**Background**

Children and teenagers outgrow fixed skates within a season, and families, schools and hire counters want one pair that serves several wearers. We need an adjustable roller skate that straps on over an ordinary shoe, with four wheels in two pairs and a toe brake. We plan 200,000 skates a year. The maker presses metal and moulds plastics and rubber for sports goods.

**Goals**

- Fit European shoe sizes 29 to 40. The length is set by fingers alone and then holds against a 200 N pull.
- Carry a 65 kg rider. Nothing may bend for good under one and a half times that weight, wherever it comes on the skate.
- Steer by leaning, with a turning radius of 2.5 m or less at the largest size, and run straight again when the rider stands upright.
- The toe brake meets the floor at 25 to 40 degrees of heel lift and takes a push-off with the rider's full weight.
- The ankle closure adjusts in steps of 3 mm or less, and a child can open it with a pull of 30 N or less.

**Constraints**

- Mass: 1.2 kg a skate at most.
- Shoe sole: 95 mm above the floor at most.
- Packed size of one skate: 250 x 140 x 230 mm at most.
- Wheels take the bearings that skate shops stock, 8 x 22 x 7 mm.
- Used on dry paving and in halls, and sometimes put away damp.
- Factory cost: 9 euros a skate at most.
- Press tools scatter by 0.05 to 0.09 mm (one sigma) unless they are set to a gauge.

# The design

## What the rider and the shoe ask

The rider weighs 65 x 9.81 = 640 N, so the strength case is 960 N. Eleven steps from size 29 to 40, at 20 mm for three sizes, need 73 mm of travel. Shoes of one number differ, so I add a size at each end: sizes 28 to 41, or 87 mm.

The hard case is full length, when the axles stand 195 mm apart and little rail remains under each plate.

## Growing by 87 mm and still fitting the box

| Question | Option | Result |
|---|---|---|
| Length | One full-length base with a sliding heel | About 307 mm long; the box takes 250 |
| | **Two plates on a rail** | 220 mm closed |
| Rail | Flat bar as strong as the channel | 5.5 mm thick, about 70 g heavier |
| | **2 mm channel, open downward** | 27.6 x 11 mm |
| Pivot slope | 10 degrees | 2.7 m turning radius; too wide |
| | **14 degrees** | 1.9 m |
| Wheel | 80 mm | Sole at 97 mm; too high |
| | **58 mm** | Sole at 86 mm |
| Trucks | Castings | Holes to machine afterwards |
| | **Folded strip** | Holes pierced in the die, which serves the cost |

The heel plate slides 33 mm and the toe plate 54 mm. At full length 41.5 mm of the 171 mm rail stays under each plate.

The rail's section modulus at a slot is 111 mm³. A shoe bridges the gap and loads the plates' inner ends, 53.5 mm inside the axles: 480 N x 53.5 mm / 111 mm³ = 231 MPa. All 960 N on the bare rail midway makes 960 x 195 / 4 / 111 = 422 MPa. S355MC yields at 355 and would bend for good there, so the rail is S460MC, which yields at 460.

## Holding the length with two fingers

At each plate an M5 carriage bolt passes through plate, rail slot and a solid saddle to a wing nut. The slot keeps the bolt's square neck from turning, so the plate's hole can be round, 7.5 mm, with no corners to start cracks. The saddle's tongue reaches through the slot into the plate and guides it. Tongue and bolt meet the slot's ends and limit the travel.

A finger torque of 0.9 N m gives about 0.9 / (0.2 x 0.005) = 900 N of clamping. The rail is gripped on two faces, so at a friction of 0.15 it holds 900 x 0.15 x 2 = 270 N.

The bolt alone should not carry the rider's bending moment. Two dimples in each bracket therefore sit 0.15 mm under the rail's lower edges, and the rail's end settles on them. Their play must stay between 0 and 0.2 mm. That is closer than the press tools hold untuned, so the dimple punches are set to a gauge bar. The rail's own height enters the same play, and 0.15 leaves only 0.05 mm to the upper limit, so the rail's press tool must be set to a gauge too.

The plates are 1.5 mm sheet, to save mass. A turned-down rim and two ribs 2.4 mm high stiffen them.

## Lean that steers and comes back

Each axle carrier rocks on a pivot that slopes 14 degrees down toward the middle of the skate. The carrier's cheeks meet the bracket at 12 degrees. Each axle then steers by sin 14° x sin 12° = 0.050, and 97.5 mm / 0.050 gives the 1.9 m radius at full length.

An M5 screw clamps the bracket's ears on a steel sleeve, and the carrier turns on that sleeve, so tightening the screw does not lock the steering. A rubber cushion, squeezed by 1 mm, centres the carrier.

Each polyurethane wheel has two 608 bearings against a moulded shoulder, with an 8 mm spacer between their inner rings. The axle nuts clamp rings, spacers, carrier and axle sleeve as one stack, while the wheel turns freely.

## Standing on the toe brake

The stop's front edge meets the floor at about 35 degrees of heel lift, some 65 mm ahead of the front axle. Full weight there makes 640 N x 0.065 m = 42 N m about the axle. I estimate that the toe plate's nose alone would yield at about 19 N m. The front bracket's walls therefore run on to the stop and bridge the nose.

One and a half times the weight makes 960 N x 0.065 m = 62 N m, and walls 8.5 mm deep would yield at about 45. They are 11.5 mm deep. Toe plate and bracket, bending side by side, then have 260 + 1310 = 1570 mm⁴, and the walls' lower edge lies 8.25 mm from the bracket's neutral line: 355 MPa x 1570 / 8.25 = 68 N m. Only near the stop, where the load's lever is shorter, does the edge rise to clear the stop mount.

The stop's M6 screw tightens on a steel sleeve, not on the rubber. Two pegs keep the stop from turning.

## Holding the shoe

A polyethylene cup wraps the heel, riveted to the heel plate's upright back under a steel strip. Its wall is 2.5 mm, thickened to 3.5 mm at these rivets. The ankle strap has 46 notches at 2.5 mm, which gives 112 mm of adjustment. A sprung lever drops its tooth into them, and a webbing tab lifts it. Strap and buckle swivel on shoulder rivets. Two soft flaps and a lace hold the forefoot over shoes of different widths.

## Pieces and processes

| Pieces | Material | Process and what it asks |
|---|---|---|
| Heel and toe plates | S355MC, painted | Blank, press, pierce; one thickness, no undercut |
| Rail | S460MC; zinc | Progressive die; slots clear of bends |
| Brackets, carriers, stop mount | S355MC, painted | Progressive die; bend radius 0.8 of the thickness, which needs this cold-forming grade |
| Saddles | Sintered steel | Press and sinter; straight walls |
| Axles | 23MnB4, zinc | Cold form, then roll threads and knurl |
| Sleeves, spacers, shoulder rivets | C10C, zinc | Cold form |
| Wheels | TPU | Injection mould; pockets for even walls |
| Cushions, toe stop | Natural rubber | Compression mould; cored holes |
| Heel cup | HDPE | Injection mould with two slides; holes made in a jig |
| Strap, instep pad | TPU, LDPE | Injection mould; the strap in its arch, whose flare gives draft |
| Buckle frame, heel and flap strips | DC01; frame nickel, strips zinc | Stamp |
| Buckle lever | Zinc alloy, nickel | Die-cast, drill |
| Buckle spring | 301 spring steel | Coil |
| Toe flaps | 2 mm soft PVC | Die-cut flat |
| Pull tab | Polyester webbing | Cut, fold, sew |

Bearings, screws, nuts, washers, plain rivets and the lace are bought. Both trucks share carrier, cushion, axle and wheels, which saves tooling.

## Order of assembly

1. Press the clinch nut into the stop mount. Rivet front bracket, mount and flaps to the toe plate, and the rear bracket to the heel plate.
2. Load each carrier with cushion, sleeves and axle. Press it into its bracket and fit the pivot screw.
3. Screw on the toe stop.
4. Rivet on the cup, then the buckle and the strap with its pad.
5. Slide the rail into both brackets; fit saddles, bolts, washers and wing nuts.
6. Fit the wheels, then thread the lace.

## Check against the brief

The model that follows still lacks the longer buckle lever and the coated axle washers asked for below; it can't be released until both are changed, the skate is priced and its mass is either accepted by the buyer or cut.

| Target | Verdict |
|---|---|
| Sizes 29 to 40, set by fingers | Met: 28 to 41 |
| Holds 200 N | To be tested: 270 N calculated, and it depends on friction |
| 960 N anywhere | To be tested. All of it on the bare rail midway gives 422 MPa against 460; a shoe bridges that place, but thin strip can use up the 9% to spare, so the rail is to be tried under 960 N midway. On the toe brake it makes 62 N m against an estimated 68, so the front bracket is to be load-tested for 62 N m. Plates to be tested |
| Turning radius 2.5 m | To be tested: 1.9 m at full length, if the rider's weight leans the skate the full 12 degrees against its cushions |
| Runs straight again | To be tested |
| Brake at 25 to 40 degrees | Met with a new stop: 35; the angle rises as the rubber wears and passes 40 after about 5 mm, so the stop must be replaced by then |
| Full-weight push-off | To be tested: 42 N m against an estimated 68 |
| Strap steps of 3 mm | Met: 2.5 mm |
| Opens at 30 N | About 13 N on a slack strap; missed once strap tension passes an estimated 37 N. The lever must be longer, which lowers the pull in proportion; its length has to follow from the strap tension measured on children's feet |
| 1.2 kg | Missed: 1.36 kg |
| Sole at 95 mm | Met: 86 mm over the bolt heads |
| Packed size | Met: 220 x 125 x 207 mm |
| Stock bearings | Met: 608, 8 x 22 x 7 mm |
| Put away damp | To be tested: most steel is coated, but the axle washers are bare and the bearings only shielded. The washers need a coating |
| 9 euros | Not costed; folded trucks, shared pieces and stock fasteners serve it. Pieces, tools and labour must be priced at 200,000 skates a year before release |

Much of the mass lies in the four wheels, the steel rail, the long front bracket and the two plates. An aluminium rail of the same section would save about 70 g and still miss, and common grades would yield well below the rail's 422 MPa. Will the buyer accept 1.36 kg?

The plates' fatigue life depends on the dimples' play, so endurance samples should have the full 0.2 mm. Small spots may yield first at the toe plate's inner edge and bolt hole, the carrier's lug roots and the stop mount's clinch hole. Any that stays bent after 960 N needs thicker or broader metal. The cushions cannot be tightened for a heavier rider. The toe stop's screw can be reused for a few changes, until its locking patch wears. The brake could then work loose, so each spare stop comes with a new screw.

design.py (build123d, millimetres) builds the pieces and their assembly, and ends with product, the parts list, where each made piece names the folder of its shop programs. Its other words: bodies: what moves as one, the first standing still; joins: how the copies of a body hold; joints: a tree, each at 0 in the pose drawn; after: joints that move first; holds_by: the pair that keeps a setting, or hand, or load; lifted: off the floor for this move; stops: copies that meet at the end of a range; rolls: how it runs on the floor; springs: their two ends; order: each copy with the way it comes from, and how far; show: about six seconds of the product at work; set: formed after fitting; comes_out: pulls right out; along: threaded on before the wire is fixed; bends: pressed aside as the other moves; in_place: wound, tied or threaded where it sits; carries: the load of its use; yearly: how many are made in a year; spec: the ratings, loads, sizes and flows of such a product. Part 1 of 2:

FILE: design.py
"""Strap-on adjustable quad roller skate, closed to its shortest length; the toe points to +x."""
from math import asin, cos, degrees, radians, sin, tan

from build123d import *


# Plates; the gap between them lies at x = 0
DECK, PLATE_T, PLATE_R = 83, 1.5, 3  # height of the top face, sheet, inside radius
UNDER = DECK - PLATE_T
PLATE_HALF, WAIST_HALF, TAPER_X, TAPER_R = 38, 19, 26, 25
PLATE_GAP, RIM = 1, 5.2
HEEL_X, NOSE_X = -48, 81  # centres of the round ends
SWAGE_Y, SWAGE_H, SWAGE_TOP, SWAGE_SLOPE = 14, 2.4, 4.2, 45  # two flat-topped ribs, from the bolt's head to the rivets, stiffen each plate
SWAGE_START, SWAGE_END = 13.5, {-HEEL_X: 50, NOSE_X: 101}
BACK_H, BACK_END_X, BACK_END_R, RIM_END_X = 19, -63, 14, -59
RIVET_D, RIVET_HOLE, HEEL_RIVET_D, HEEL_RIVET_HOLE = 4, 4.2, 5, 5.2
HEEL_RIVET_Z, HEEL_RIVET_ANGLES, ROLL_RISE = 91.5, (-46, 0, 46), 0.15  # a rivet's roll bridges the hollow of the back
T, BEND_R, CARRIER_T, CARRIER_R = 2.5, 2, 2, 1.6  # sheet and inside radius of the brackets, and of carrier and stop mount

# Length adjustment
STROKES = (33, 54)  # of heel and toe plate: from size 28 to 41, at 20 mm for three sizes
RAIL_W, RAIL_H, RAIL_T, RAIL_R = 27.6, 11, 2, 1.6
RAIL_LAP, RAIL_PLAY = 42, 0.4  # what stays under each plate at full length, and the play to each wall of a bracket
RAIL_X = (-RAIL_LAP - STROKES[0], RAIL_LAP + STROKES[1])
BOLT_X, BOLT_D, BOLT_L, BOLT_PITCH, SLOT_W = 16, 5, 20, 0.8, 5.5
BOLT_HEAD, BOLT_K, BOLT_NECK = 13, 3, 3.5  # DIN 603
NECK_HOLE = 7.5  # passes the square neck, which the rail's slot keeps from turning
LOCK_D, LOCK_BORE, LOCK_T = 9.2, 5.6, 1.2  # DIN 127 B
SADDLE_W, SADDLE_H = 13, RAIL_H - RAIL_T - LOCK_T
TONGUE_X, TONGUE_L, TONGUE_W = 6, 3.5, 5.3  # keys the plate's inner end to the rail's slot
WING_SPAN, WING_H, WING_BOSS, WING_NOSE, WING_DEEP, WING_T = 22, 11, 9, 7.5, 3.8, 2.1
PILOT_D = 5  # pilot holes of the stampings

# Trucks; their x runs along the pivot, toward the middle of the skate
AXLE_X, RAKE, AXLE_DROP = 54, 14, 24
WEB_Z, FLOOR_Z = 8.5, -9  # faces that squeeze the cushion
WALL_Y, EAR_X, EAR_W, RELIEF = RAIL_W / 2 + RAIL_PLAY, 16, 14, 2.5
BRACKET_X, BRACKET_KNEE_Z = (-70, -23), 67
BRACKET_RIVETS, FLANGE_EDGE = [(-59, 25), (-37, 25)], 6
HORN_X, HORN_Z = (65, 106), 70  # the front bracket's walls and flanges run on to the toe stop and carry it
HORN_RISE = (92, 3)  # from this x the walls' lower edge rises by so much, to clear the stop mount
NOSE_FLANGE = [(98, 30, 12), (85, 33, 20)]  # the flanges' edge follows the toe plate's rim
DIMPLE_X, DIMPLE_D, DIMPLE_H, DIMPLE_PLAY = -34, 2.5, 1.5, 0.15  # their punches are set to a gauge bar, for 0 to 0.2 of play under the rail
PIVOT_D, PIVOT_L, PIVOT_HOLE, PIVOT_PLAY = 5, 45, 5.3, 0.4
PIVOT_SLEEVE_D, CHEEK_HOLE = 8, 8.3  # the screw clamps both ears on a sleeve
SLEEVE_PLAY, SLEEVE_LEAD = 0.2, 0.4  # lets each sleeve slip in between its bent legs
PIVOT_SLEEVE_L = 2 * EAR_X - SLEEVE_PLAY
LEAN, CHEEK_HALF, LUG_W = 12, 12.5, 15  # the cheeks' corners end the lean
CARRIER_FLAT = EAR_X - PIVOT_PLAY - CARRIER_T - CARRIER_R
CUSHION, CUSHION_SQUEEZE, CUSHION_BORE = 25, 1, 7.6  # its bore grips the sleeve

# Wheels; the seats and the axle suit 608 bearings
WHEEL_D, WHEEL_W, DISH_D, DISH_DEEP, SHOULDER = 58, 32, 40, 8, 2.5
BEARING_BORE, BEARING_D, BEARING_W, INNER_RING_D, SEAT_GRIP = 8, 22, 7, 12.5, 0.5  # the soft seat is stretched by 2%
AXLE_D, AXLE_L, AXLE_THREAD, AXLE_PITCH, AXLE_CHAMFER = 7.95, 116, 14, 1.25, 0.8
KNURL_D = 8.25  # over the straight knurl that holds the axle in its carrier
SPACER_D, SPACER_L, SPACER_BORE, SHIM_T = 10.5, 8, 8.2, 1
POCKETS, POCKET_R, POCKET_DEEP, RIB_T = 12, (16, 24), (24, 26.5), 2
LUG_Y = CHEEK_HALF + CARRIER_R + CARRIER_T
SLEEVE_L, KNURL_L = 2 * (LUG_Y - CARRIER_T) - SLEEVE_PLAY, 2 * LUG_Y - SLEEVE_PLAY
BEARING_Y = (LUG_Y + SPACER_L, LUG_Y + 2 * SPACER_L + BEARING_W)
WHEEL_Y = BEARING_Y[1] + BEARING_W + DISH_DEEP - WHEEL_W

# Toe stop
STOP_AT, STOP_TILT = (97, 0, 67), 15
STOP_TOP_D, STOP_D, STOP_FACE_D, STOP_H, STOP_BEVEL = 34, 46, 39, 31, 5.5
STOP_SEAT, STOP_SQUEEZE, STOP_BORE, STOP_SCREW_D, STOP_SCREW_L, STOP_WASHER_D, STOP_WASHER_T = 12, 1, 21, 6, 20, 20, 1.5
STOP_SLEEVE = (14, 6.4, STOP_SEAT - STOP_SQUEEZE)  # outside, bore, length: the screw is tightened on steel, with a broad seat round the clinch hole
STOP_HOLE = 13.7  # grips the sleeve
PEG_AT, PEG_D, PEG_H, CLINCH_HOLE = (-8, 8), 7, 2.5, 8.7  # two pegs keep the stop from spinning
MOUNT_WEB, MOUNT_X, MOUNT_Y = (-16, 11), (78, HORN_X[1]), WALL_Y + T + 0.3
MOUNT_RIVETS = [(84, 25), (94, 25)]

# Heel cup: an upright profile (radius, z) that turns round the heel and runs on as two splayed wings
CUP_WALL, COUNTER_WALL, BEAD_WALL, BEAD_W = 2.5, 3.5, 4, 3.5
BOSS_D, BOSS_H = 14, 2  # buckle and strap swivel on bosses, clear of the bead
COLLAR_D, COLLAR_HOLE, COLLAR_HEAD, COLLAR_PLAY = 5.5, 5.7, 11, 0.2  # their shoulder rivets
CUP_KNEE, CUP_BULGE, SPLAY, TUMBLE = (PLATE_HALF, 106), (44, 141), 9, 18
CUP_OUTLINE = [(-105, 78), (-63, 80, 4), (-62, 109, 20), (-19, 136, 45), (-9, 171, 14), (-40, 188, 50), (-105, 172)]
COUNTER_EDGE = [(-105, 165), (-78, 122, 60), (-40, 100)]
STRIP_T, STRIP_W, STRIP_R, STRIP_ANGLE = 1, 14, 4, 57

# Ankle strap, pad and buckle; the buckle's y runs up the strap from its pin, z outward
BUCKLE_AT, STRAP_LEAN = (-47, 174), 15
STRAP_W, STRAP_T, STRAP_TAIL, TIP_W, TIP_L = 20, 2.2, 84, 14, 10
RIB_PITCH, RIB_H, RIB_ROOT, RIB_RAMP, TAIL_RIBS, ARCH_RIBS = 2.5, 0.7, 0.9, 1.1, 29, 18
PAD_W, PAD_L, PAD_T, PAD_SPAN, PAD_R = 44, 50, 2, 45, 8
LOOP_Y, LOOP_W, LOOP_T, PAD_PLAY = 12, 6, 1.6, 0.2
BUCKLE_T, BUCKLE_R, BUCKLE_Y, CHEEK_Y = 1, 0.6, STRAP_W / 2 + 0.5, (-15, 9.5)
BED_AT, BED_SIZE, BED_H, ANCHOR_Y = -6, (14, 8), 1.4, -19
PIN_D, PIN_HOLE, PIN_Z, LIFT = 2.5, 2.6, 9.5, 25
LEVER_Z, LEVER_T, LEVER_POCKET, LEVER_HEAD, LEVER_TAIL, TOOTH_Y, TOOTH_T = 13, 2.4, 6, (3.5, 6.5), -15, -7, 2.8
SPRING_WIRE, SPRING_R, SPRING_TURNS, SPRING_PITCH, SPRING_LEG, SPRING_KNEE, SPRING_PRELOAD = 1.2, 2.5, 7.49, 1.35, 6, 2, 42
STRAP_Z = BUCKLE_T + BED_H
TAB_W, TAB_T, TAB_L, TAB_LAP, TAB_BAR, TAB_SLOT = 16, 1, 33, 24, 2.5, 2.5
TACK, TACK_Y = (13, 1.5, 2.2), (12, 24)  # two bar tacks sew the tab's lap; their places from the lever's tail

# Toe flaps: flat blanks, drawn as the lace bends them: a foot under the plate, three bends (radius, angle, straight run) and a lip
FLAP_T, FLAP_FOOT, FLAP_BENDS = 2, (WALL_Y + T + BEND_R, 32), ((2, -50, 1), (7, 113, 3.5), (26, 93, 24))
FLAP_EDGE = [(45, 70), (45, 92, 60), (39, 130), (101, 130), (103, 105, 40), (92, 80, 10), (89, 70)]  # its outline from the side
LIP_R, EYELET_D, EYELET_EDGE, EYELET_X = 5, 7, 8, (54, 72, 90)
FLAP_RIVETS, FLAP_STRIP = [(x, 27) for x in (51, 61, 71)], (32, 10, 1.5)  # the rivets draw a steel strip on to each foot
LACE_W, LACE_T, KNOT = 5, 1.2, (72, 0, 125.5)

LOW = (Align.CENTER, Align.CENTER, Align.MIN)
HIGH = (Align.CENTER, Align.CENTER, Align.MAX)
SIDES = (Rot(), Rot(Z=180))

# Places in the skate
TRUCK = Pos(-AXLE_X, 0, WHEEL_D / 2) * Rot(Y=RAKE) * Pos(Z=AXLE_DROP)  # the rear one
STOP = Pos(STOP_AT) * Rot(Y=-STOP_TILT)
WING = Plane(Pos(HEEL_X) * Rot(Z=-SPLAY) * Pos(0, -CUP_BULGE[0], CUP_BULGE[1]) * Rot(X=90 - TUMBLE) * Pos(Z=CUP_WALL + BOSS_H))
STRAP_AXIS = Vector(cos(radians(STRAP_LEAN)), 0, -sin(radians(STRAP_LEAN)))
BUCKLE = Plane(WING.intersect(Axis((BUCKLE_AT[0], 0, BUCKLE_AT[1]), (0, 1, 0))), STRAP_AXIS.project_to_plane(WING), WING.z_dir).location
ARCH_FOOT = BUCKLE * Pos(Z=STRAP_Z)
INWARD = STRAP_AXIS.cross(Plane(BUCKLE).y_dir) * -1
ARCH_R = (STRAP_Z / 2 / WING.z_dir.Y - ARCH_FOOT.position.Y) / INWARD.Y  # the far leg lies flat on its boss, outside the cup
ARCH = Plane(ARCH_FOOT.position + INWARD * ARCH_R, (0, 1, 0), STRAP_AXIS).location
ARCH_HALF = 90 - degrees(asin(Plane(BUCKLE).y_dir.Y))
FLARE = degrees(asin(-WING.z_dir.dot(STRAP_AXIS)))


def on_arch(angle):
    """The strap's underside, so many degrees from the crown toward the buckle: x across, y along, z outward."""
    return Rot(Z=angle) * Pos(Y=ARCH_R) * Rot(X=-90 - FLARE) * Rot(Z=-90)


def outline(*corners):
    """A flat face through corners (x, y) or (x, y, radius)."""
    with BuildSketch() as face:
        Polygon(*[c[:2] for c in corners], align=None)
        for x, y, *radius in corners:
            if radius:
                fillet(face.vertices().sort_by_distance((x, y, 0))[0], radius[0])
    return face.face() if face.face().normal_at().Z > 0 else -face.face()


def both_sides(points):
    return [(x, side * y) for x, y in points for side in (-1, 1)]


def turned(corners):
    """The same corners at the skate's other end."""
    return [(-x, *rest) for x, *rest in corners]


def prism(face, plane=Plane.XZ, reach=70):
    return extrude(plane * face, reach, both=True, mode=Mode.PRIVATE)


def fold(width, t, r, leg):
    """A right-angle bend along x, from sheet under z = 0, and its leg, which stands at y = r and is drawn in x and z."""
    with BuildPart() as part:
        with BuildSketch(Plane.XZ):
            with Locations((0, -t / 2)):
                Rectangle(width, t)
        revolve(axis=Axis((0, 0, r), (1, 0, 0)), revolution_arc=90)
        extrude(Plane.XZ.offset(-r) * leg, t, dir=(0, 1, 0))
    return part.part


def eye(width, r, reach, hole):
    """A leg with a round end and a hole at reach."""
    with BuildSketch() as leg:
        with Locations((0, reach)):
            Circle(width / 2)
            split(bisect_by=Plane.XZ.offset(-reach), keep=Keep.BOTTOM)
            Rectangle(width, reach - r, align=(Align.CENTER, Align.MAX))
            Circle(hole / 2, mode=Mode.SUBTRACT)
    return leg.sketch


def emboss(top, height):
    """The form that is pressed into sheet: a flat top with walls at 45 degrees, standing on z = 0."""
    return extrude(offset(top, height), height, taper=45)


def channel(length, width, height, t, r):
    """A U along x, open upward, on z = 0."""
    half = width / 2
    section = outline((-half, height), (-half, 0, r + t), (half, 0, r + t), (half, height), (half - t, height), (half - t, t, r), (t - half, t, r), (t - half, height))
    return prism(section, Plane.YZ, length / 2)


def swage(end, inset):
    """All that lies under a rib's top face, or under its groove."""
    top = SWAGE_TOP - inset * tan(radians(SWAGE_SLOPE / 2))
    foot = top + SWAGE_H / tan(radians(SWAGE_SLOPE))
    edge = foot + (PLATE_T + inset) / 2
    half = Plane.YZ * outline((0, -PLATE_R), (0, SWAGE_H - inset), (top, SWAGE_H - inset, 2 * PLATE_T - inset), (foot, -inset, PLATE_T + inset), (edge, -inset), (edge, -PLATE_R))
    reach = (end - SWAGE_START) / 2
    with BuildPart() as rib:
        revolve(Pos(reach) * half, Axis((reach, 0, 0), (0, 0, -1)), 90)
        extrude(half, reach, dir=(1, 0, 0))
        mirror(about=Plane.XZ)
        mirror(about=Plane.YZ)
    return [Pos(end - reach, y, DECK) * rib.part for y in (-SWAGE_Y, SWAGE_Y)]


def pan(centre, inset, depth):
    """A plate's body toward +x, to its outer face or inset by the sheet; it runs on past the waist."""
    slope = (PLATE_HALF - WAIST_HALF) / TAPER_X
    waist = WAIST_HALF - 10 * slope
    with BuildPart() as body:
        with BuildSketch(Plane.XY.offset(DECK - inset)):
            add(outline((-10, -waist), (TAPER_X, -PLATE_HALF, TAPER_R), (centre, -PLATE_HALF), (centre, PLATE_HALF), (TAPER_X, PLATE_HALF, TAPER_R), (-10, waist)))
            with Locations((centre, 0)):
                Circle(PLATE_HALF)
            if inset:
                offset(amount=-inset)
        extrude(amount=inset - depth)
        fillet(body.edges().group_by(Axis.Z)[-1].filter_by(lambda e: e.center().X > 0), PLATE_R + PLATE_T - inset)
        add(swage(SWAGE_END[centre], inset))
    return body.part


def plate(centre, rivets):
    with BuildPart() as part:
        add(pan(centre, 0, RIM))
        add(pan(centre, PLATE_T, 2 * RIM), mode=Mode.SUBTRACT)
        split(bisect_by=Plane.YZ.offset(PLATE_GAP / 2))
        with BuildSketch(Plane.XY.offset(DECK)):
            with Locations(*both_sides(rivets)):
                Circle(RIVET_HOLE / 2)
            with Locations((BOLT_X, 0)):
                Circle(NECK_HOLE / 2)
            with Locations((TONGUE_X, 0)):
                RectangleRounded(TONGUE_L + 0.4, SLOT_W, 0.5)
        extrude(amount=-PLATE_T, mode=Mode.SUBTRACT)
    return part.part


FRONT_RIVETS = [(-BRACKET_RIVETS[1][0], BRACKET_RIVETS[1][1]), *FLAP_RIVETS, *MOUNT_RIVETS]
HEEL_RIVETS = [Pos(HEEL_X, 0, HEEL_RIVET_Z) * Rot(Z=a) * Rot(Y=-90) for a in HEEL_RIVET_ANGLES]  # z points outward


def make_toe_plate():
    return plate(NOSE_X, FRONT_RIVETS)


def heel_dish(inset, height):
    """The room of the upright back, to its outer face or inset by the sheet."""
    with BuildPart() as dish:
        with Locations((HEEL_X, 0, UNDER + inset)):
            Cylinder(PLATE_HALF - inset, height, align=LOW)
        fillet(dish.edges().group_by(Axis.Z)[0], PLATE_R + PLATE_T - inset)
    return dish.part


def make_heel_plate():
    with BuildPart() as back:
        add(heel_dish(0, BACK_H + PLATE_T))
        add(heel_dish(PLATE_T, 2 * BACK_H), mode=Mode.SUBTRACT)
        add(prism(outline((-100, 70), (BACK_END_X, 70), (BACK_END_X, DECK + BACK_H, BACK_END_R), (-100, DECK + BACK_H))), mode=Mode.INTERSECT)
        with Locations(*HEEL_RIVETS):
            Cylinder(HEEL_RIVET_HOLE / 2, 2 * PLATE_HALF, align=LOW, mode=Mode.SUBTRACT)
    with BuildPart() as part:
        add(Rot(Z=180) * plate(-HEEL_X, turned(BRACKET_RIVETS)))
        split(bisect_by=Plane.YZ.offset(RIM_END_X))
        add(back.part)
        with BuildSketch(Plane.XY.offset(UNDER)):  # the neck between back and rim
            with Locations((HEEL_X, 0)):
                Circle(PLATE_HALF - PLATE_R - PLATE_T)
            split(bisect_by=Plane.YZ.offset(RIM_END_X), keep=Keep.BOTTOM)
        extrude(amount=PLATE_T)
        with Locations(*[(x, y, DECK) for x, y in both_sides(BRACKET_RIVETS)]):
            Cylinder(RIVET_HOLE / 2, PLATE_T, align=HIGH, mode=Mode.SUBTRACT)
    return part.part


RAIL_PILOT_X = RAIL_X[0] + 2 * PILOT_D


def make_rail():
    with BuildPart() as part:
        add(Pos(sum(RAIL_X) / 2) * channel(RAIL_X[1] - RAIL_X[0], RAIL_W, RAIL_H, RAIL_T, RAIL_R))
        with BuildSketch():
            for way, stroke in zip((-1, 1), STROKES):
                inner, outer = TONGUE_X - TONGUE_L / 2, BOLT_X + BOLT_D / 2 + stroke  # tongue and bolt stop at the slots' ends
                with Locations((way * (inner + outer) / 2, 0)):
                    RectangleRounded(outer - inner, SLOT_W, 0.5)
            with Locations((RAIL_PILOT_X, 0)):
                Circle(PILOT_D / 2)
        extrude(amount=RAIL_T, mode=Mode.SUBTRACT)
    return part.part


def make_saddle():
    """A solid block inside the rail, through which the wing nut presses on the web."""
    half, tongue = SADDLE_W / 2, TONGUE_X - BOLT_X
    inner = tongue - TONGUE_L / 2
    with BuildPart() as part:
        with BuildSketch():
            add(outline((inner, -half, 3), (half, -half, 3), (half, half, 3), (inner, half, 3)))
            RectangleRounded(SLOT_W, SLOT_W, 0.5, mode=Mode.SUBTRACT)
        extrude(amount=SADDLE_H)
        with BuildSketch(Plane.XY.offset(SADDLE_H)):  # the tongue also takes the saddle's grip into the plate
            with Locations((tongue, 0)):
                RectangleRounded(TONGUE_L, TONGUE_W, 0.5)
        extrude(amount=RAIL_T + PLATE_T)
    return part.part


def hanger(place, web, wall_y, ends, flange, rivets, knee=(), horn=(), under=UNDER, t=T, r=BEND_R):
    """A sloping web (its underside at place) with two walls, whose flanges lie against under; knee and horn are corners of the walls' two edges."""
    flat, top, root = wall_y - r, under - t - r, wall_y + t + r
    rear, front = [(place * Pos(x, 0, t + r)).position for x in web]
    wall = outline((rear.X, rear.Z), (front.X, front.Z), *knee, (ends[1], top), (ends[0], top), *horn)
    with BuildPart() as part:
        with Locations(place * Pos(web[0])):
            Box(web[1] - web[0], flat, t, align=Align.MIN)
        revolve(part.faces().sort_by(Axis.Y)[-1], Axis((place * Pos(0, flat, t + r)).position, Plane(place).x_dir), 90)
        extrude(Plane.XZ.offset(-wall_y) * wall, t, dir=(0, 1, 0))
        with BuildSketch(Plane.YZ.offset(ends[0])):
            with Locations((root, top)):
                Circle(r + t)
                Circle(r, mode=Mode.SUBTRACT)
                Rectangle(root, root, align=(Align.MAX, Align.MIN), mode=Mode.INTERSECT)
        extrude(amount=ends[1] - ends[0])
        with BuildSketch(Plane.XY.offset(under)):
            add(outline((ends[0], root), (ends[1], root), *flange))
            with Locations(*rivets):
                Circle(RIVET_HOLE / 2, mode=Mode.SUBTRACT)
        extrude(amount=-t)
        mirror(about=Plane.XZ)
    return part.part


DIMPLE_Z = UNDER - RAIL_H - DIMPLE_D / 2 - DIMPLE_H + RAIL_PLAY - DIMPLE_PLAY
DIMPLES = [TRUCK.inverse() * Pos(DIMPLE_X, side * WALL_Y, DIMPLE_Z) * Rot(X=side * 90) for side in (-1, 1)]  # the rail's ends bear on their cones, which spares the clamp bolts the rider's moment


def truck_bracket(outer_x, flange, rivets, horn=()):
    """A hanger with two ears for the pivot screw."""
    body = hanger(TRUCK * Pos(Z=WEB_Z), (-EAR_X - T, EAR_X + T), WALL_Y, (outer_x, BRACKET_X[1]), flange, rivets, [(BRACKET_X[1], BRACKET_KNEE_Z, 2)], horn)
    ear = Pos(EAR_X - BEND_R, 0, WEB_Z) * Rot(Z=90) * Rot(X=180) * fold(EAR_W, T, BEND_R, eye(EAR_W, BEND_R, WEB_Z, PIVOT_HOLE))
    dimple = emboss(Circle(DIMPLE_D / 2), DIMPLE_H)
    with BuildPart() as part:
        add(TRUCK.inverse() * body)
        with BuildSketch(Plane.XY.offset(WEB_Z)):
            with PolarLocations(EAR_X - BEND_R, 2):
                Rectangle(2 * T, EAR_W + 2 * RELIEF, align=(Align.MIN, Align.CENTER))
            with GridLocations(2 * (EAR_X - BEND_R), EAR_W + RELIEF, 2, 2):
                Circle(RELIEF / 2)
            Circle(PILOT_D / 2)
        extrude(amount=T, mode=Mode.SUBTRACT)
        add([side * ear for side in SIDES])
        add([place * dimple for place in DIMPLES])
        add([place * Pos(Z=-T) * dimple for place in DIMPLES], mode=Mode.SUBTRACT)
    return part.part


def make_bracket():
    (outer, y), (inner, _) = BRACKET_RIVETS
    return truck_bracket(BRACKET_X[0], [(inner + FLANGE_EDGE, y + FLANGE_EDGE, FLANGE_EDGE), (outer - FLANGE_EDGE, y + FLANGE_EDGE, FLANGE_EDGE)], BRACKET_RIVETS)

def make_front_bracket():
    flange = [(FRONT_RIVETS[0][0] - FLANGE_EDGE, NOSE_FLANGE[1][1], FLANGE_EDGE), *NOSE_FLANGE[::-1]]
    return truck_bracket(-HORN_X[1], turned(flange), turned(FRONT_RIVETS), [(-HORN_X[1], HORN_Z + HORN_RISE[1], 2), (-HORN_RISE[0], HORN_Z, 8), (-HORN_X[0], HORN_Z, 8)])

def make_carrier():
    """A floor under the cushion, two cheeks up to the pivot and two lugs down to the axle."""
    t, r, corner = CARRIER_T, CARRIER_R, 1
    top = (WEB_Z - corner - (CHEEK_HALF - corner) * sin(radians(LEAN))) / cos(radians(LEAN)) + corner - FLOOR_Z
    with BuildSketch() as cheek:
        add(outline((-CHEEK_HALF, r), (CHEEK_HALF, r), (CHEEK_HALF, top, corner), (-CHEEK_HALF, top, corner)))
        with Locations((0, -FLOOR_Z)):
            Circle(CHEEK_HOLE / 2, mode=Mode.SUBTRACT)
    lug = fold(LUG_W, t, r, eye(LUG_W, r, AXLE_DROP + FLOOR_Z - t, SPACER_BORE))
    with BuildPart() as part:
        with Locations((0, 0, FLOOR_Z)):
            Box(2 * CARRIER_FLAT, 2 * CHEEK_HALF, t, align=HIGH)
            Hole(PILOT_D / 2)
        for side in SIDES:
            add(side * Pos(CARRIER_FLAT, 0, FLOOR_Z) * Rot(Z=-90) * fold(2 * CHEEK_HALF, t, r, cheek.sketch))
            add(side * Pos(0, CHEEK_HALF, FLOOR_Z - t) * Rot(Y=180) * lug)
    return part.part


def make_cushion():
    """Drawn at its free height, along its bore."""
    with BuildPart() as part:
        with BuildSketch():
            with Locations(((WEB_Z + FLOOR_Z) / -2, 0)):
                RectangleRounded(WEB_Z - FLOOR_Z + CUSHION_SQUEEZE, CUSHION, 1)
            Circle(CUSHION_BORE / 2, mode=Mode.SUBTRACT)
        extrude(amount=CUSHION / 2, both=True)
    return part.part


def make_axle():
    with BuildPart() as part:
        Cylinder(AXLE_D / 2, AXLE_L)
        Cylinder(KNURL_D / 2, KNURL_L)
        with Locations((0, 0, (AXLE_L - AXLE_THREAD) / 2), (0, 0, (AXLE_THREAD - AXLE_L) / 2)):  # M8
            Cylinder(BEARING_BORE / 2, AXLE_THREAD)
        ends = part.edges().group_by(Axis.Z)
        chamfer(ends[0] + ends[-1], AXLE_CHAMFER)
    return part.part


def ring(outside, bore, length):
    with BuildPart() as part:
        Cylinder(outside / 2, length, align=LOW)
        Hole(bore / 2)
    return part.part


def make_spacer():
    return ring(SPACER_D, SPACER_BORE, SPACER_L)


def make_axle_sleeve():
    return ring(SPACER_D, SPACER_BORE, SLEEVE_L)


def make_pivot_sleeve():
    with BuildPart() as part:
        Cylinder(PIVOT_SLEEVE_D / 2, PIVOT_SLEEVE_L, align=LOW)
        chamfer(part.edges().filter_by(GeomType.CIRCLE), SLEEVE_LEAD)
        Hole(PIVOT_HOLE / 2)
    return part.part


def make_wheel():
    """The inner face lies on z = 0."""
    r, seat, land = WHEEL_D / 2, (BEARING_D - SEAT_GRIP) / 2, BEARING_D / 2 - 1.5
    z0, z1 = (y - WHEEL_Y for y in BEARING_Y)
    edge = r - WHEEL_W / 2 * tan(radians(1))  # the tread has draft both ways from its crown
    with BuildPart() as part:
        with BuildSketch(Plane.XZ):
            add(outline((seat, z0), (seat + z0, 0), (r - 4, 0, 3), (edge, 1, 2), (r, WHEEL_W / 2), (edge, WHEEL_W - SHOULDER, 2), (DISH_D / 2, WHEEL_W, 1.5),
                        (seat + 0.6, z1 + BEARING_W), (seat, z1 + BEARING_W), (seat, z1), (land, z1), (land + 0.1, z0 + BEARING_W), (seat, z0 + BEARING_W)))
        revolve(axis=Axis.Z)
        with BuildPart(mode=Mode.SUBTRACT):  # pockets between ribs even out the walls
            with BuildSketch(Plane.XZ):
                add(outline((POCKET_R[0], 0), (POCKET_R[1], 0), (POCKET_R[1] - 0.5, POCKET_DEEP[1], 1.5), (POCKET_R[0] + 0.5, POCKET_DEEP[0], 1.5)))
            revolve(axis=Axis.Z)
            rib = prism(outline((-RIB_T / 2, 0), (RIB_T / 2, 0), (RIB_T / 2 + 0.5, WHEEL_W), (-RIB_T / 2 - 0.5, WHEEL_W)), reach=r)
            with PolarLocations(0, POCKETS // 2, angular_range=180):
                add(rib, mode=Mode.SUBTRACT)
    return part.part


def make_stop_mount():
    """It straddles the front bracket's walls and is riveted through their flanges."""
    flange = [NOSE_FLANGE[0], (MOUNT_X[0], MOUNT_RIVETS[0][1] + FLANGE_EDGE, 4)]
    with BuildPart() as part:
        add(STOP.inverse() * hanger(STOP, MOUNT_WEB, MOUNT_Y, MOUNT_X, flange, MOUNT_RIVETS, under=UNDER - T, t=CARRIER_T, r=CARRIER_R))
        with BuildSketch():
            Circle(CLINCH_HOLE / 2)
            with Locations(*both_sides([PEG_AT])):
                Circle(PEG_D / 2 + 0.1)
        extrude(amount=CARRIER_T, mode=Mode.SUBTRACT)
    return part.part


def make_toe_stop():
    hole = STOP_HOLE / 2
    with BuildPart() as part:
        with BuildSketch(Plane.XZ):
            add(outline((hole, 0), (STOP_TOP_D / 2, 0, 1), (STOP_D / 2, STOP_BEVEL - STOP_H), (STOP_FACE_D / 2, -STOP_H, 3),
                        (STOP_BORE / 2 + 0.5, -STOP_H, 1), (STOP_BORE / 2, -STOP_SEAT, 0.5), (hole, -STOP_SEAT)))
        revolve(axis=Axis.Z)
        with Locations(*both_sides([PEG_AT])):
            Cylinder(PEG_D / 2, PEG_H, align=LOW)
        fillet(part.edges().group_by(Axis.Z)[-1], 0.5)
    return part.part


def make_stop_sleeve():
    return ring(*STOP_SLEEVE)


def cup_body(wall):
    """All that lies within wall of the heel cup's inside."""
    top = (CUP_BULGE[0] - 60 * tan(radians(TUMBLE)), CUP_BULGE[1] + 60)
    with BuildSketch() as profile:
        add(outline((-20, 60), (CUP_KNEE[0], 60), (*CUP_KNEE, 100), (*CUP_BULGE, 60), top, (-20, top[1])))
        if wall:
            offset(amount=wall, kind=Kind.INTERSECTION)
        split(bisect_by=Plane.YZ)
    face = Rot(Z=-90 - SPLAY) * (Plane.XZ * profile.face())
    with BuildPart() as body:
        revolve(face, Axis.Z, SPLAY - 90)
        extrude(face, 70, dir=(cos(radians(SPLAY)), -sin(radians(SPLAY)), 0))
        mirror(about=Plane.XZ)
    return Pos(HEEL_X) * body.part


ANCHORS = [BUCKLE * Pos(Y=ANCHOR_Y), ARCH * on_arch(-ARCH_HALF) * Pos(Y=-ANCHOR_Y)]  # buckle's and strap's rivet


def cup_shell():
    edge = outline(*CUP_OUTLINE)
    boss = ANCHORS[0] * Cone(BOSS_D / 2 + BOSS_H + 1, BOSS_D / 2, BOSS_H + 1, align=HIGH, mode=Mode.PRIVATE)
    with BuildSketch() as field:  # inside the bead
        add(edge)
        offset(amount=-BEAD_W)
    with BuildSketch() as upper:
        add(field.sketch)
        add(outline(*COUNTER_EDGE, (10, COUNTER_EDGE[-1][1]), (10, 210), (COUNTER_EDGE[0][0], 210)), mode=Mode.INTERSECT)
    with BuildPart() as part:
        add(cup_body(BEAD_WALL))
        add(prism(edge), mode=Mode.INTERSECT)
        add(prism(field.sketch) - cup_body(COUNTER_WALL), mode=Mode.SUBTRACT)
        add(prism(upper.sketch) - cup_body(CUP_WALL), mode=Mode.SUBTRACT)
        add(cup_body(0), mode=Mode.SUBTRACT)
        add([boss, boss.mirror(Plane.XZ)])
    return part.part


CUP_HOLES = [*[(place * Pos(Z=PLATE_HALF + COUNTER_WALL), HEEL_RIVET_HOLE) for place in HEEL_RIVETS], *[(place, COLLAR_HOLE) for place in ANCHORS]]  # on the outer face


def make_heel_cup():
    with BuildPart() as part:
        add(cup_shell())
        for place, d in CUP_HOLES:
            with Locations(place):
                Cylinder(d / 2, 4 * CUP_WALL, mode=Mode.SUBTRACT)
    return part.part


def make_heel_strip():
    with BuildPart() as part:
        with BuildSketch(Plane.XZ):
            with Locations((-PLATE_HALF - COUNTER_WALL - STRIP_T / 2, 0)):
                Rectangle(STRIP_T, STRIP_W)
        revolve(axis=Axis.Z, revolution_arc=STRIP_ANGLE)
        fillet(part.edges().filter_by(lambda e: e.length < 2 * STRIP_T and e.center().Y < -1), STRIP_R)
        mirror(about=Plane.XZ)
        with Locations(*[Rot(Z=a) * Rot(Y=-90) for a in HEEL_RIVET_ANGLES]):
            Cylinder(HEEL_RIVET_HOLE / 2, 2 * PLATE_HALF, align=LOW, mode=Mode.SUBTRACT)
    return part.part


def arched(section, half):
    """A section (across, outward), carried over the arch to half degrees on each side of the crown."""
    return revolve(on_arch(-half) * (Plane.XZ * section), Axis.Z, 2 * half, mode=Mode.PRIVATE)


def bar(half, z0, z1):
    return outline((-half, z0), (half, z0), (half, z1), (-half, z1))


def strap_legs():
    """The tail that passes through the buckle, and the end that is riveted: (place, face)."""
    half, end = STRAP_W / 2, STRAP_W / 2 - ANCHOR_Y
    tail = outline((-half, 0), (-half, TIP_L - STRAP_TAIL, 5), (-TIP_W / 2, -STRAP_TAIL, 1), (TIP_W / 2, -STRAP_TAIL, 1), (half, TIP_L - STRAP_TAIL, 5), (half, 0))
    return (on_arch(ARCH_HALF), tail), (on_arch(-ARCH_HALF), outline((-half, 0), (half, 0), (half, end, half - 1), (-half, end, half - 1)))


def strap_moulding():  # moulded in its arch, not flat
    root, above = STRAP_T - RIB_H, STRAP_T + RIB_H
    groove = prism(outline((-0.3, above), (0, root), (RIB_ROOT, root), (RIB_ROOT + 2 * RIB_RAMP, above)), Plane.YZ, STRAP_W)  # the steep flank meets the lever's tooth
    first = TOOTH_Y - 0.2 + 2 * RIB_PITCH
    with BuildPart() as part:
        add(arched(bar(STRAP_W / 2, 0, STRAP_T), ARCH_HALF))
        for place, face in strap_legs():
            extrude(place * face, STRAP_T)
        add([on_arch(ARCH_HALF) * Pos(Y=first - k * RIB_PITCH) * groove for k in range(TAIL_RIBS)], mode=Mode.SUBTRACT)
        add([on_arch(ARCH_HALF - degrees((first + k * RIB_PITCH) / (ARCH_R + STRAP_T))) * groove for k in range(1, ARCH_RIBS)], mode=Mode.SUBTRACT)
    return part.part


STRAP_HOLE = on_arch(-ARCH_HALF) * Pos(0, -ANCHOR_Y, STRAP_T)


def make_strap():
    with BuildPart() as part:
        add(strap_moulding())
        with Locations(STRAP_HOLE):
            Cylinder(COLLAR_HOLE / 2, 3 * STRAP_T, mode=Mode.SUBTRACT)
    return part.part


def on_pad(section, half):
    """As arched, with the crown at the origin."""
    return on_arch(0).inverse() * arched(section, half)


def pad_bands(width):
    """Two slabs across the pad, where its loops stand."""
    with BuildPart() as bands:
        with GridLocations(0, 2 * LOOP_Y, 1, 2):
            Box(2 * PAD_W, width, PAD_L)
    return bands.part


def pad_windows():
    return on_pad(bar(STRAP_W / 2 + PAD_PLAY, -10, STRAP_T + PAD_PLAY), PAD_SPAN) & pad_bands(LOOP_W + 1)


def make_instep_pad():
    """The strap runs under its two loops."""
    side, top = STRAP_W / 2 + PAD_PLAY + LOOP_T, STRAP_T + PAD_PLAY + LOOP_T
    hoop = outline((-side - 1, -PAD_T / 2), (side + 1, -PAD_T / 2), (side, top, 2), (-side, top, 2))
    with BuildPart() as part:
        with BuildSketch():
            RectangleRounded(PAD_W, PAD_L, PAD_R)
        extrude(amount=PAD_L, both=True)
        add(on_pad(bar(PAD_W / 2 + 8, -PAD_T, 0), ARCH_HALF), mode=Mode.INTERSECT)
        add(on_pad(hoop, PAD_SPAN - 5) & pad_bands(LOOP_W))
        add(pad_windows(), mode=Mode.SUBTRACT)
    return part.part


SPRING_HOOK = (SPRING_LEG, PIN_Z - SPRING_R)


def make_buckle_frame():
    flat, top, (rear, front) = BUCKLE_Y - BUCKLE_R, LEVER_Z + LEVER_T, CHEEK_Y
    rest = PIN_Z + (LEVER_Z - PIN_Z) * cos(radians(LIFT)) - LEVER_HEAD[1] * sin(radians(LIFT))  # the lifted lever's lugs land here
    root = BUCKLE_T + BUCKLE_R
    with BuildSketch() as cheek:
        add(outline((rear, root), (front, root), (front, rest, 0.5), (4, rest, 0.5), (1, top, 2), (rear + 4, top, 4)))
        with Locations((0, PIN_Z)):
            Circle(PIN_HOLE / 2, mode=Mode.SUBTRACT)
        with Locations(SPRING_HOOK):
            Circle(SPRING_WIRE / 2 + 0.15, mode=Mode.SUBTRACT)
    middle = (rear + front) / 2
    bed = emboss(RectangleRounded(*BED_SIZE, 1), BED_H)
    with BuildPart() as part:
        add(Pos(-flat, middle, BUCKLE_T) * Rot(Z=90) * fold(front - rear, BUCKLE_T, BUCKLE_R, Pos(-middle, -BUCKLE_T) * cheek.sketch))
        mirror(about=Plane.YZ)
        with BuildSketch():
            add(outline((-flat, front), (-flat, ANCHOR_Y - 8, 8), (flat, ANCHOR_Y - 8, 8), (flat, front)))
            with Locations((0, ANCHOR_Y)):
                Circle(RIVET_HOLE / 2, mode=Mode.SUBTRACT)
        extrude(amount=BUCKLE_T)
        add(Pos(0, BED_AT, BUCKLE_T) * bed)  # the bed carries the strap clear of the rivet
        add(Pos(0, BED_AT) * bed, mode=Mode.SUBTRACT)
    return part.part


def lever_casting():
    """A plate with two stop lugs, and under it two cheeks and a tooth as wide as the strap."""
    wide, lug, tip = BUCKLE_Y - 0.2, BUCKLE_Y + BUCKLE_T, STRAP_Z + STRAP_T - RIB_H
    rear, pocket, (neck, nose) = TOOTH_Y - 0.3, TOOTH_Y + TOOTH_T, LEVER_HEAD
    plan = [(wide, LEVER_TAIL, 1), (wide, neck), (lug, neck, 0.5), (lug, nose, 0.5)]
    under = [(wide, rear), (wide, neck), (LEVER_POCKET, neck), (LEVER_POCKET, pocket, 0.8)]
    whole = lambda half: outline(*half, *[(-x, *rest) for x, *rest in half[::-1]])
    side = outline((LEVER_TAIL, LEVER_Z + 1), (LEVER_TAIL, tip), (TOOTH_Y + 0.6, tip), (TOOTH_Y + 2.6, tip + 2, 1), (neck + 0.1, tip + 2, 3), (neck + 0.1, LEVER_Z + 1))
    with BuildPart() as part:
        extrude(Pos(Z=LEVER_Z) * -whole(under), LEVER_Z - tip + 0.1, taper=2)
        add(prism(side, Plane.YZ), mode=Mode.INTERSECT)
        with BuildSketch(Plane.XY.offset(LEVER_Z)):
            add(whole(plan))
            with Locations((0, LEVER_TAIL + TAB_BAR + TAB_SLOT / 2)):
                RectangleRounded(TAB_W + 1, TAB_SLOT, 0.8, mode=Mode.SUBTRACT)
        extrude(amount=LEVER_T, taper=2)
        fillet(part.edges().filter_by(lambda e: abs(e.center().Z - LEVER_Z) < 0.01 and abs(e.center().X) < LEVER_POCKET + 0.1 and rear - 0.1 < e.center().Y < neck), 0.4)
    return part.part


def make_buckle_lever():
    with BuildPart() as part:
        add(lever_casting())
        with Locations(Pos(Z=PIN_Z) * Rot(Y=90)):
            Cylinder(PIN_HOLE / 2, 2 * BUCKLE_Y, mode=Mode.SUBTRACT)
    return part.part


def spring_path():
    """In the buckle's place: a hook in the frame's cheek, a leg, the coil round the pin, and a leg under the lever's head."""
    long = SPRING_TURNS * SPRING_PITCH
    coil = Plane((-long / 2, 0, PIN_Z), (0, 0, -1), (1, 0, 0)) * Helix(SPRING_PITCH, long, SPRING_R, lefthand=True)
    first, last = (Vector(0, *tuple(coil % end)[1:]).normalized() * SPRING_LEG for end in (0, 1))
    knee = coil @ 0 - first
    hook = FilletPolyline((-BUCKLE_Y - 1.5 * BUCKLE_T, knee.Y, knee.Z), knee, coil @ 0, radius=SPRING_KNEE)
    return Wire([*hook.edges(), *coil.edges(), *Line(coil @ 1, coil @ 1 + last).edges()])


def make_buckle_spring():
    path = spring_path()
    with BuildPart() as part:
        with BuildSketch(path ^ 0):
            Circle(SPRING_WIRE / 2)
        sweep(path=path, is_frenet=True)
    return part.part


def tab_line():
    """The middle of the webbing: round the lever's tail, up through its slot, and back under itself, where it is sewn."""
    end, slot = LEVER_TAIL - TAB_T, LEVER_TAIL + TAB_BAR + TAB_T
    under, lap, top = LEVER_Z - 1.1 * TAB_T, LEVER_Z + LEVER_T + 0.55 * TAB_T, LEVER_Z + LEVER_T + 1.6 * TAB_T
    with BuildLine() as line:
        FilletPolyline((end + TAB_L, top), (end, top), (end, under), (slot, under), (slot, lap), (slot + TAB_LAP, lap), radius=1.5 * TAB_T)
    return line.wire()


def make_pull_tab():
    with BuildPart() as part:
        with BuildSketch(Plane.YZ):
            trace(tab_line(), TAB_T)
        extrude(amount=TAB_W / 2, both=True)
        with Locations(*[(0, LEVER_TAIL + y, LEVER_Z + LEVER_T + 1.075 * TAB_T) for y in TACK_Y]):
            Box(*TACK)
    return part.part


def flap_line():
    """The left flap's outer face in y and z."""
    with BuildLine() as line:
        run = Line(*[(y, UNDER - T - FLAP_T) for y in FLAP_FOOT])
        for radius, angle, straight in FLAP_BENDS:
            run = JernArc(run @ 1, run % 1, radius, angle)
            run = Line(run @ 1, run @ 1 + (run % 1) * straight)
    return line.wire()


LIP = Plane(Plane.YZ.from_local_coords(flap_line() @ 1), (1, 0, 0), (0, (flap_line() % 1).Y, -(flap_line() % 1).X)).location  # z points outward, y to the hinge side


def make_left_toe_flap():
    skin = Shell.extrude(Plane.YZ * flap_line(), (NOSE_X + PLATE_HALF, 0, 0)).intersect(prism(outline(*FLAP_EDGE)))
    notch = outline((MOUNT_X[0] - 0.5, 0), (MOUNT_X[0] - 0.5, FLAP_FOOT[1] - 0.5, 4), (HORN_X[1], FLAP_FOOT[1] - 0.5), (HORN_X[1], 0))  # clears the stop mount
    with BuildPart() as part:
        add(Solid.thicken(Shell(skin.faces()), FLAP_T))
        fillet(part.faces().sort_by_distance((LIP * Pos(EYELET_X[1], 0, -FLAP_T / 2)).position)[0].edges().sort_by(SortBy.LENGTH)[:2], LIP_R)
        with Locations(*[LIP * Pos(x, EYELET_EDGE) for x in EYELET_X]):
            Cylinder(EYELET_D / 2, 3 * FLAP_T, mode=Mode.SUBTRACT)
        with BuildSketch(Plane.XY.offset(UNDER - T)):
            add(notch)
            with Locations(*FLAP_RIVETS):
                Circle(RIVET_HOLE / 2)
        extrude(amount=-FLAP_T, mode=Mode.SUBTRACT)
    return part.part


def make_right_toe_flap():
    return mirror(make_left_toe_flap(), Plane.XZ)


def make_flap_strip():
    with BuildPart() as part:
        with BuildSketch():
            RectangleRounded(*FLAP_STRIP[:2], 4)
            with Locations(*[(x - FLAP_RIVETS[1][0], 0) for x, _ in FLAP_RIVETS]):
                Circle(RIVET_HOLE / 2, mode=Mode.SUBTRACT)
        extrude(amount=FLAP_STRIP[2])
    return part.part

def make_lace():
    """Laced in straight bars and tied in a half bow."""
    _, y, z = (LIP * Pos(0, EYELET_EDGE, -FLAP_T / 2)).position
    rear, middle, front = EYELET_X
    points = [(middle, -2, KNOT[2])]
    for down, up, sag in ((middle, front, 4.5), (front, rear, 8), (rear, middle, 4.5)):
        points += [(down, 4 - y, z + 4.5), (down, -y, z), (down, 2 - y, z - 3), ((down + up) / 2, 0, z - sag), (up, y - 2, z - 3), (up, y, z), (up, y - 4, z + 4.5), (up, 2, KNOT[2])]
    path = Spline(*points)
    lacing = sweep(Plane(path @ 0, (1, 0, 0), path % 0) * Rectangle(LACE_W, LACE_T), path, binormal=Pos(X=2) * path)
    with BuildSketch(Plane.XY) as loop:
        add(outline((0, 1.8), (-55, 4.5, 4), (-55, -4.5, 4), (0, -1.8)))
        offset(amount=-LACE_T, mode=Mode.SUBTRACT)
    side = outline((1, 2), (-25, 3.5, 40), (-36, 2.5, 30), (-58, 6), (-58, -5), (-40, -3.5, 30), (-24, -5, 40), (1, -2))
    tail = outline((71, 125), (66, 122, 8), (44, 121, 20), (24, 108, 14), (27, 96), (29.5, 92.5), (30.5, 94), (31, 105, 9), (45, 114, 15), (68, 119, 8), (74, 123))
    with BuildPart() as part:
        with Locations(KNOT):
            Box(11, 8, 7)
        fillet(part.edges(), 3)
        add(lacing)
        add(Pos(KNOT) * Rot(Y=26) * Pos(Z=1) * (prism(loop.sketch, Plane.XY) & prism(side)))
        add(prism(tail, reach=LACE_T / 2))
        with Locations(Pos(28.5, 0, 96) * Rot(Y=162)):  # the tip
            Cylinder(1.2, 10, align=LOW)
    return part.part


def make_rivet(grip, d=RIVET_D, head=None):
    """Semi-tubular, as set: the head sits on z = 0, the end is rolled over below the grip."""
    r, bore, roll, rim, k = d / 2, 0.35 * d, 0.75 * d, (head or 2 * d - 1) / 2, 0.3 * d
    with BuildPart() as part:
        with BuildSketch(Plane.XZ):
            with BuildLine():
                Polyline((rim, k / 4), (rim, 0), (r, 0), (r, -grip), (roll, -grip))
                RadiusArc((roll, -grip), (bore, -grip), (roll - bore) / 2 + 0.01)
                Polyline((bore, -grip), (bore, 0.5 - grip), (0, 1.2 - grip), (0, k))
                TangentArc((0, k), (rim, k / 4), tangent=(1, 0))
            make_face()
        revolve(axis=Axis.Z)
    return part.part


COLLAR_L = CUP_WALL + BOSS_H + COLLAR_PLAY


def shoulder_rivet(collar):
    """Set on its shoulder, under the buckle frame or a washer as thick, so that it is free to turn; the smooth head faces the ankle."""
    with BuildPart() as part:
        add(make_rivet(collar + BUCKLE_T, head=COLLAR_HEAD))
        Cylinder(COLLAR_D / 2, collar, align=HIGH)
    return part.part


def make_buckle_rivet():
    return shoulder_rivet(COLLAR_L)


def make_strap_rivet():
    return shoulder_rivet(COLLAR_L + STRAP_T)


def make_buckle_pin():
    grip, head, k = 2 * (BUCKLE_Y + BUCKLE_T), 1.75 * PIN_D, 0.6 * PIN_D
    with BuildPart() as part:
        with BuildSketch(Plane.XZ):
            with BuildLine():
                Polyline((head / 2, 0), (PIN_D / 2, 0), (PIN_D / 2, -grip), (head / 2, -grip))
                TangentArc((0, k), (head / 2, 0), tangent=(1, 0))
                TangentArc((0, -grip - k), (head / 2, -grip), tangent=(1, 0))
                Line((0, k), (0, -grip - k))
            make_face()
        revolve(axis=Axis.Z)
    return part.part


def make_clamp_bolt():
    dome = (BOLT_HEAD**2 / 4 + BOLT_K**2) / (2 * BOLT_K)
    with BuildPart() as part:
        with Locations((0, 0, BOLT_K - dome)):
            Sphere(dome)
        split(bisect_by=Plane.XY)
        with BuildSketch():
            RectangleRounded(BOLT_D, BOLT_D, 0.5)
        extrude(amount=-BOLT_NECK)
        Cylinder(BOLT_D / 2, BOLT_L, align=HIGH)
        chamfer(part.edges().sort_by(Axis.Z)[0], BOLT_D / 10)
    return part.part


def make_lock_washer():
    """Pressed flat."""
    with BuildPart() as part:
        add(ring(LOCK_D, LOCK_BORE, LOCK_T))
        Box(LOCK_D, 0.5, 2 * LOCK_T, align=(Align.MIN, Align.CENTER, Align.CENTER), mode=Mode.SUBTRACT)
    return part.part


def make_wing_nut():
    wing = outline((0.55 * BOLT_D, 0.15 * WING_DEEP), (0.3 * WING_SPAN, 0.25 * WING_DEEP), (WING_SPAN / 2, 0.6 * WING_H, 1.3), (WING_SPAN / 2, WING_H, 1.3),
                   (0.34 * WING_SPAN, WING_H, 1.3), (WING_NOSE / 2, 0.95 * WING_DEEP), (0.55 * BOLT_D, 0.95 * WING_DEEP))
    with BuildPart() as part:
        add([side * prism(wing, reach=WING_T / 2) for side in SIDES])
        Cone(WING_BOSS / 2, WING_NOSE / 2, WING_DEEP, align=LOW)
        Hole(BOLT_D / 2)
    return part.part


def hexagon(flats, height):
    with BuildPart() as part:
        with BuildSketch():
            RegularPolygon(flats / 2, 6, major_radius=False)
        extrude(amount=height)
        with BuildSketch(Plane.XZ):
            add(outline((0, 0), (flats / 2, 0), (0.6 * flats, 0.08 * flats), (0.6 * flats, height - 0.08 * flats), (flats / 2, height), (0, height)))
        revolve(axis=Axis.Z, mode=Mode.INTERSECT)
    return part.part


def make_lock_nut(d, flats, height, overall):
    with BuildPart() as part:
        add(hexagon(flats, height))
        with Locations((0, 0, height)):
            Cone(0.47 * flats, 0.4 * flats, overall - height, align=LOW)
        Hole(d / 2)
    return part.part


def make_pivot_screw():
    with BuildPart() as part:
        add(hexagon(8, 3.5))
        Cylinder(PIVOT_D / 2, PIVOT_L, align=HIGH)
        chamfer(part.edges().sort_by(Axis.Z)[0], 0.12 * PIVOT_D)
    return part.part


def make_stop_nut():
    """Self-clinching."""
    with BuildPart() as part:
        Cylinder(5.5, 4, align=LOW)
        Cylinder(CLINCH_HOLE / 2, 0.9, align=HIGH)
        Hole(STOP_SCREW_D / 2)
    return part.part


def make_pan_screw(d, length, head, k):
    with BuildPart() as part:
        Cylinder(head / 2, k, align=LOW)
        fillet(part.edges().sort_by(Axis.Z)[-1], 0.55 * k)
        with BuildSketch(Plane.XY.offset(k)):
            Rectangle(d, d / 5)
            Rectangle(d / 5, d)
        extrude(amount=-0.6 * k, mode=Mode.SUBTRACT)
        Cylinder(d / 2, length, align=HIGH)
        chamfer(part.edges().sort_by(Axis.Z)[0], 0.12 * d)
    return part.part


def make_outer_ring():
    with BuildPart() as part:
        add(ring(BEARING_D, INNER_RING_D + 0.1, BEARING_W))
        with Locations((0, 0, 0), (0, 0, BEARING_W)):  # the shields lie below the faces
            Cylinder(BEARING_D / 2 - 1.5, 0.6, mode=Mode.SUBTRACT)
    return part.part


TRUCKS = [side * TRUCK for side in SIDES]  # rear, front
PIVOTS = [TRUCKS[0], TRUCKS[1] * Rot(Z=180)]  # both screws go in from behind, clear of the toe stop
AXLES = [truck * Pos(Z=-AXLE_DROP) * Rot(X=90) for truck in TRUCKS]
HUBS = [axle * Rot(X=flip) for axle in AXLES for flip in (0, 180)]  # z points outward
CLAMPS = [side * Pos(BOLT_X, 0, DECK) for side in SIDES[::-1]]
NUT_Y = BEARING_Y[1] + BEARING_W + SHIM_T

if __name__ == "__main__":
    carrier, cushion, axle, sleeve, spacer, wheel = make_carrier(), make_cushion(), make_axle(), make_axle_sleeve(), make_spacer(), make_wheel()
    inner_ring, outer_ring, shim = ring(INNER_RING_D, BEARING_BORE, BEARING_W), make_outer_ring(), ring(14, BEARING_BORE, SHIM_T)
    axle_nut, pivot_nut, pivot_screw = make_lock_nut(8, 13, 6.8, 9.2), make_lock_nut(5, 8, 4.7, 6.2), make_pivot_screw()
    saddle, bolt, lock_washer, wing_nut = make_saddle(), make_clamp_bolt(), make_lock_washer(), make_wing_nut()
    short_rivet, mount_rivet, flap_rivet = (make_rivet(PLATE_T + T + more) for more in (0, CARRIER_T, FLAP_T + FLAP_STRIP[2]))
    long_rivet, flap_strip = make_rivet(PLATE_T + COUNTER_WALL + STRIP_T + ROLL_RISE, HEEL_RIVET_D), make_flap_strip()
    assembly = Compound(children=[
        Pos() * make_heel_plate(),  # Heel plate
        Pos() * make_toe_plate(),  # Toe plate
        Pos(Z=UNDER) * Rot(X=180) * make_rail(),  # Rail
        *[at * Pos(Z=LOCK_T - PLATE_T - RAIL_H) * saddle for at in CLAMPS],  # Saddle
        *[at * Pos(Z=-PLATE_T - RAIL_H) * lock_washer for at in CLAMPS],  # Lock washer
        *[at * bolt for at in CLAMPS],  # Clamp bolt
        *[at * Pos(Z=-PLATE_T - RAIL_H) * Rot(X=180) * Rot(Z=turn) * wing_nut for at, turn in zip(CLAMPS, (75, 20))],  # Wing nut
        TRUCKS[0] * make_bracket(),  # Bracket
        TRUCKS[1] * make_front_bracket(),  # Front bracket
        *[at * carrier for at in TRUCKS],  # Carrier
        *[at * Rot(Y=90) * cushion for at in TRUCKS],  # Cushion
        *[at * Pos(-PIVOT_SLEEVE_L / 2) * Rot(Y=90) * make_pivot_sleeve() for at in TRUCKS],  # Pivot sleeve
        *[at * Pos(-EAR_X - T) * Rot(Y=-90) * pivot_screw for at in PIVOTS],  # Pivot screw
        *[at * Pos(EAR_X + T) * Rot(Y=90) * pivot_nut for at in PIVOTS],  # Pivot nut
        *[at * axle for at in AXLES],  # Axle
        *[at * Pos(Z=-SLEEVE_L / 2) * sleeve for at in AXLES],  # Axle sleeve
        *[at * Pos(Z=y - SPACER_L) * spacer for at in HUBS for y in BEARING_Y],  # Spacer
        *[at * Pos(Z=y) * inner_ring for at in HUBS for y in BEARING_Y],  # Bearing inner ring
        *[at * Pos(Z=y) * outer_ring for at in HUBS for y in BEARING_Y],  # Bearing outer ring
        *[at * Pos(Z=WHEEL_Y) * wheel for at in HUBS],  # Wheel
        *[at * Pos(Z=NUT_Y - SHIM_T) * shim for at in HUBS],  # Axle washer
        *[at * Pos(Z=NUT_Y) * axle_nut for at in HUBS],  # Axle nut
        STOP * make_stop_mount(),  # Stop mount
        STOP * make_toe_stop(),  # Toe stop
        STOP * Pos(Z=-STOP_SLEEVE[2]) * make_stop_sleeve(),  # Stop sleeve
        STOP * Pos(Z=-STOP_SLEEVE[2] - STOP_WASHER_T) * ring(STOP_WASHER_D, 6.4, STOP_WASHER_T),  # Stop washer
        STOP * Pos(Z=-STOP_SLEEVE[2] - STOP_WASHER_T) * Rot(X=180) * make_pan_screw(STOP_SCREW_D, STOP_SCREW_L, 12, 4.6),  # Stop bolt
        STOP * Pos(Z=CARRIER_T) * make_stop_nut(),  # Stop nut
        Pos() * make_heel_cup(),  # Heel cup
        Pos(HEEL_X, 0, HEEL_RIVET_Z) * make_heel_strip(),  # Heel strip
        ARCH * make_strap(),  # Strap
        ARCH * on_arch(0) * make_instep_pad(),  # Instep pad
        ANCHORS[1] * Pos(Z=STRAP_T) * ring(12, 4.3, BUCKLE_T),  # Strap washer
        BUCKLE * make_buckle_frame(),  # Buckle frame
        BUCKLE * make_buckle_lever(),  # Buckle lever
        BUCKLE * Pos(BUCKLE_Y + BUCKLE_T, 0, PIN_Z) * Rot(Y=90) * make_buckle_pin(),  # Buckle pin
        BUCKLE * make_buckle_spring(),  # Buckle spring
        BUCKLE * make_pull_tab(),  # Pull tab
        Pos() * make_left_toe_flap(),  # Left toe flap
        Pos() * make_right_toe_flap(),  # Right toe flap
        *[Pos(x, y, UNDER - T - FLAP_T - FLAP_STRIP[2]) * flap_strip for x, y in both_sides(FLAP_RIVETS[1:2])],  # Flap strip
        Pos() * make_lace(),  # Lace
        *[Pos(x, y, DECK) * short_rivet for x, y in both_sides(BRACKET_RIVETS + FRONT_RIVETS[:1])],  # Short rivet
        *[Pos(x, y, DECK) * mount_rivet for x, y in both_sides(MOUNT_RIVETS)],  # Mount rivet
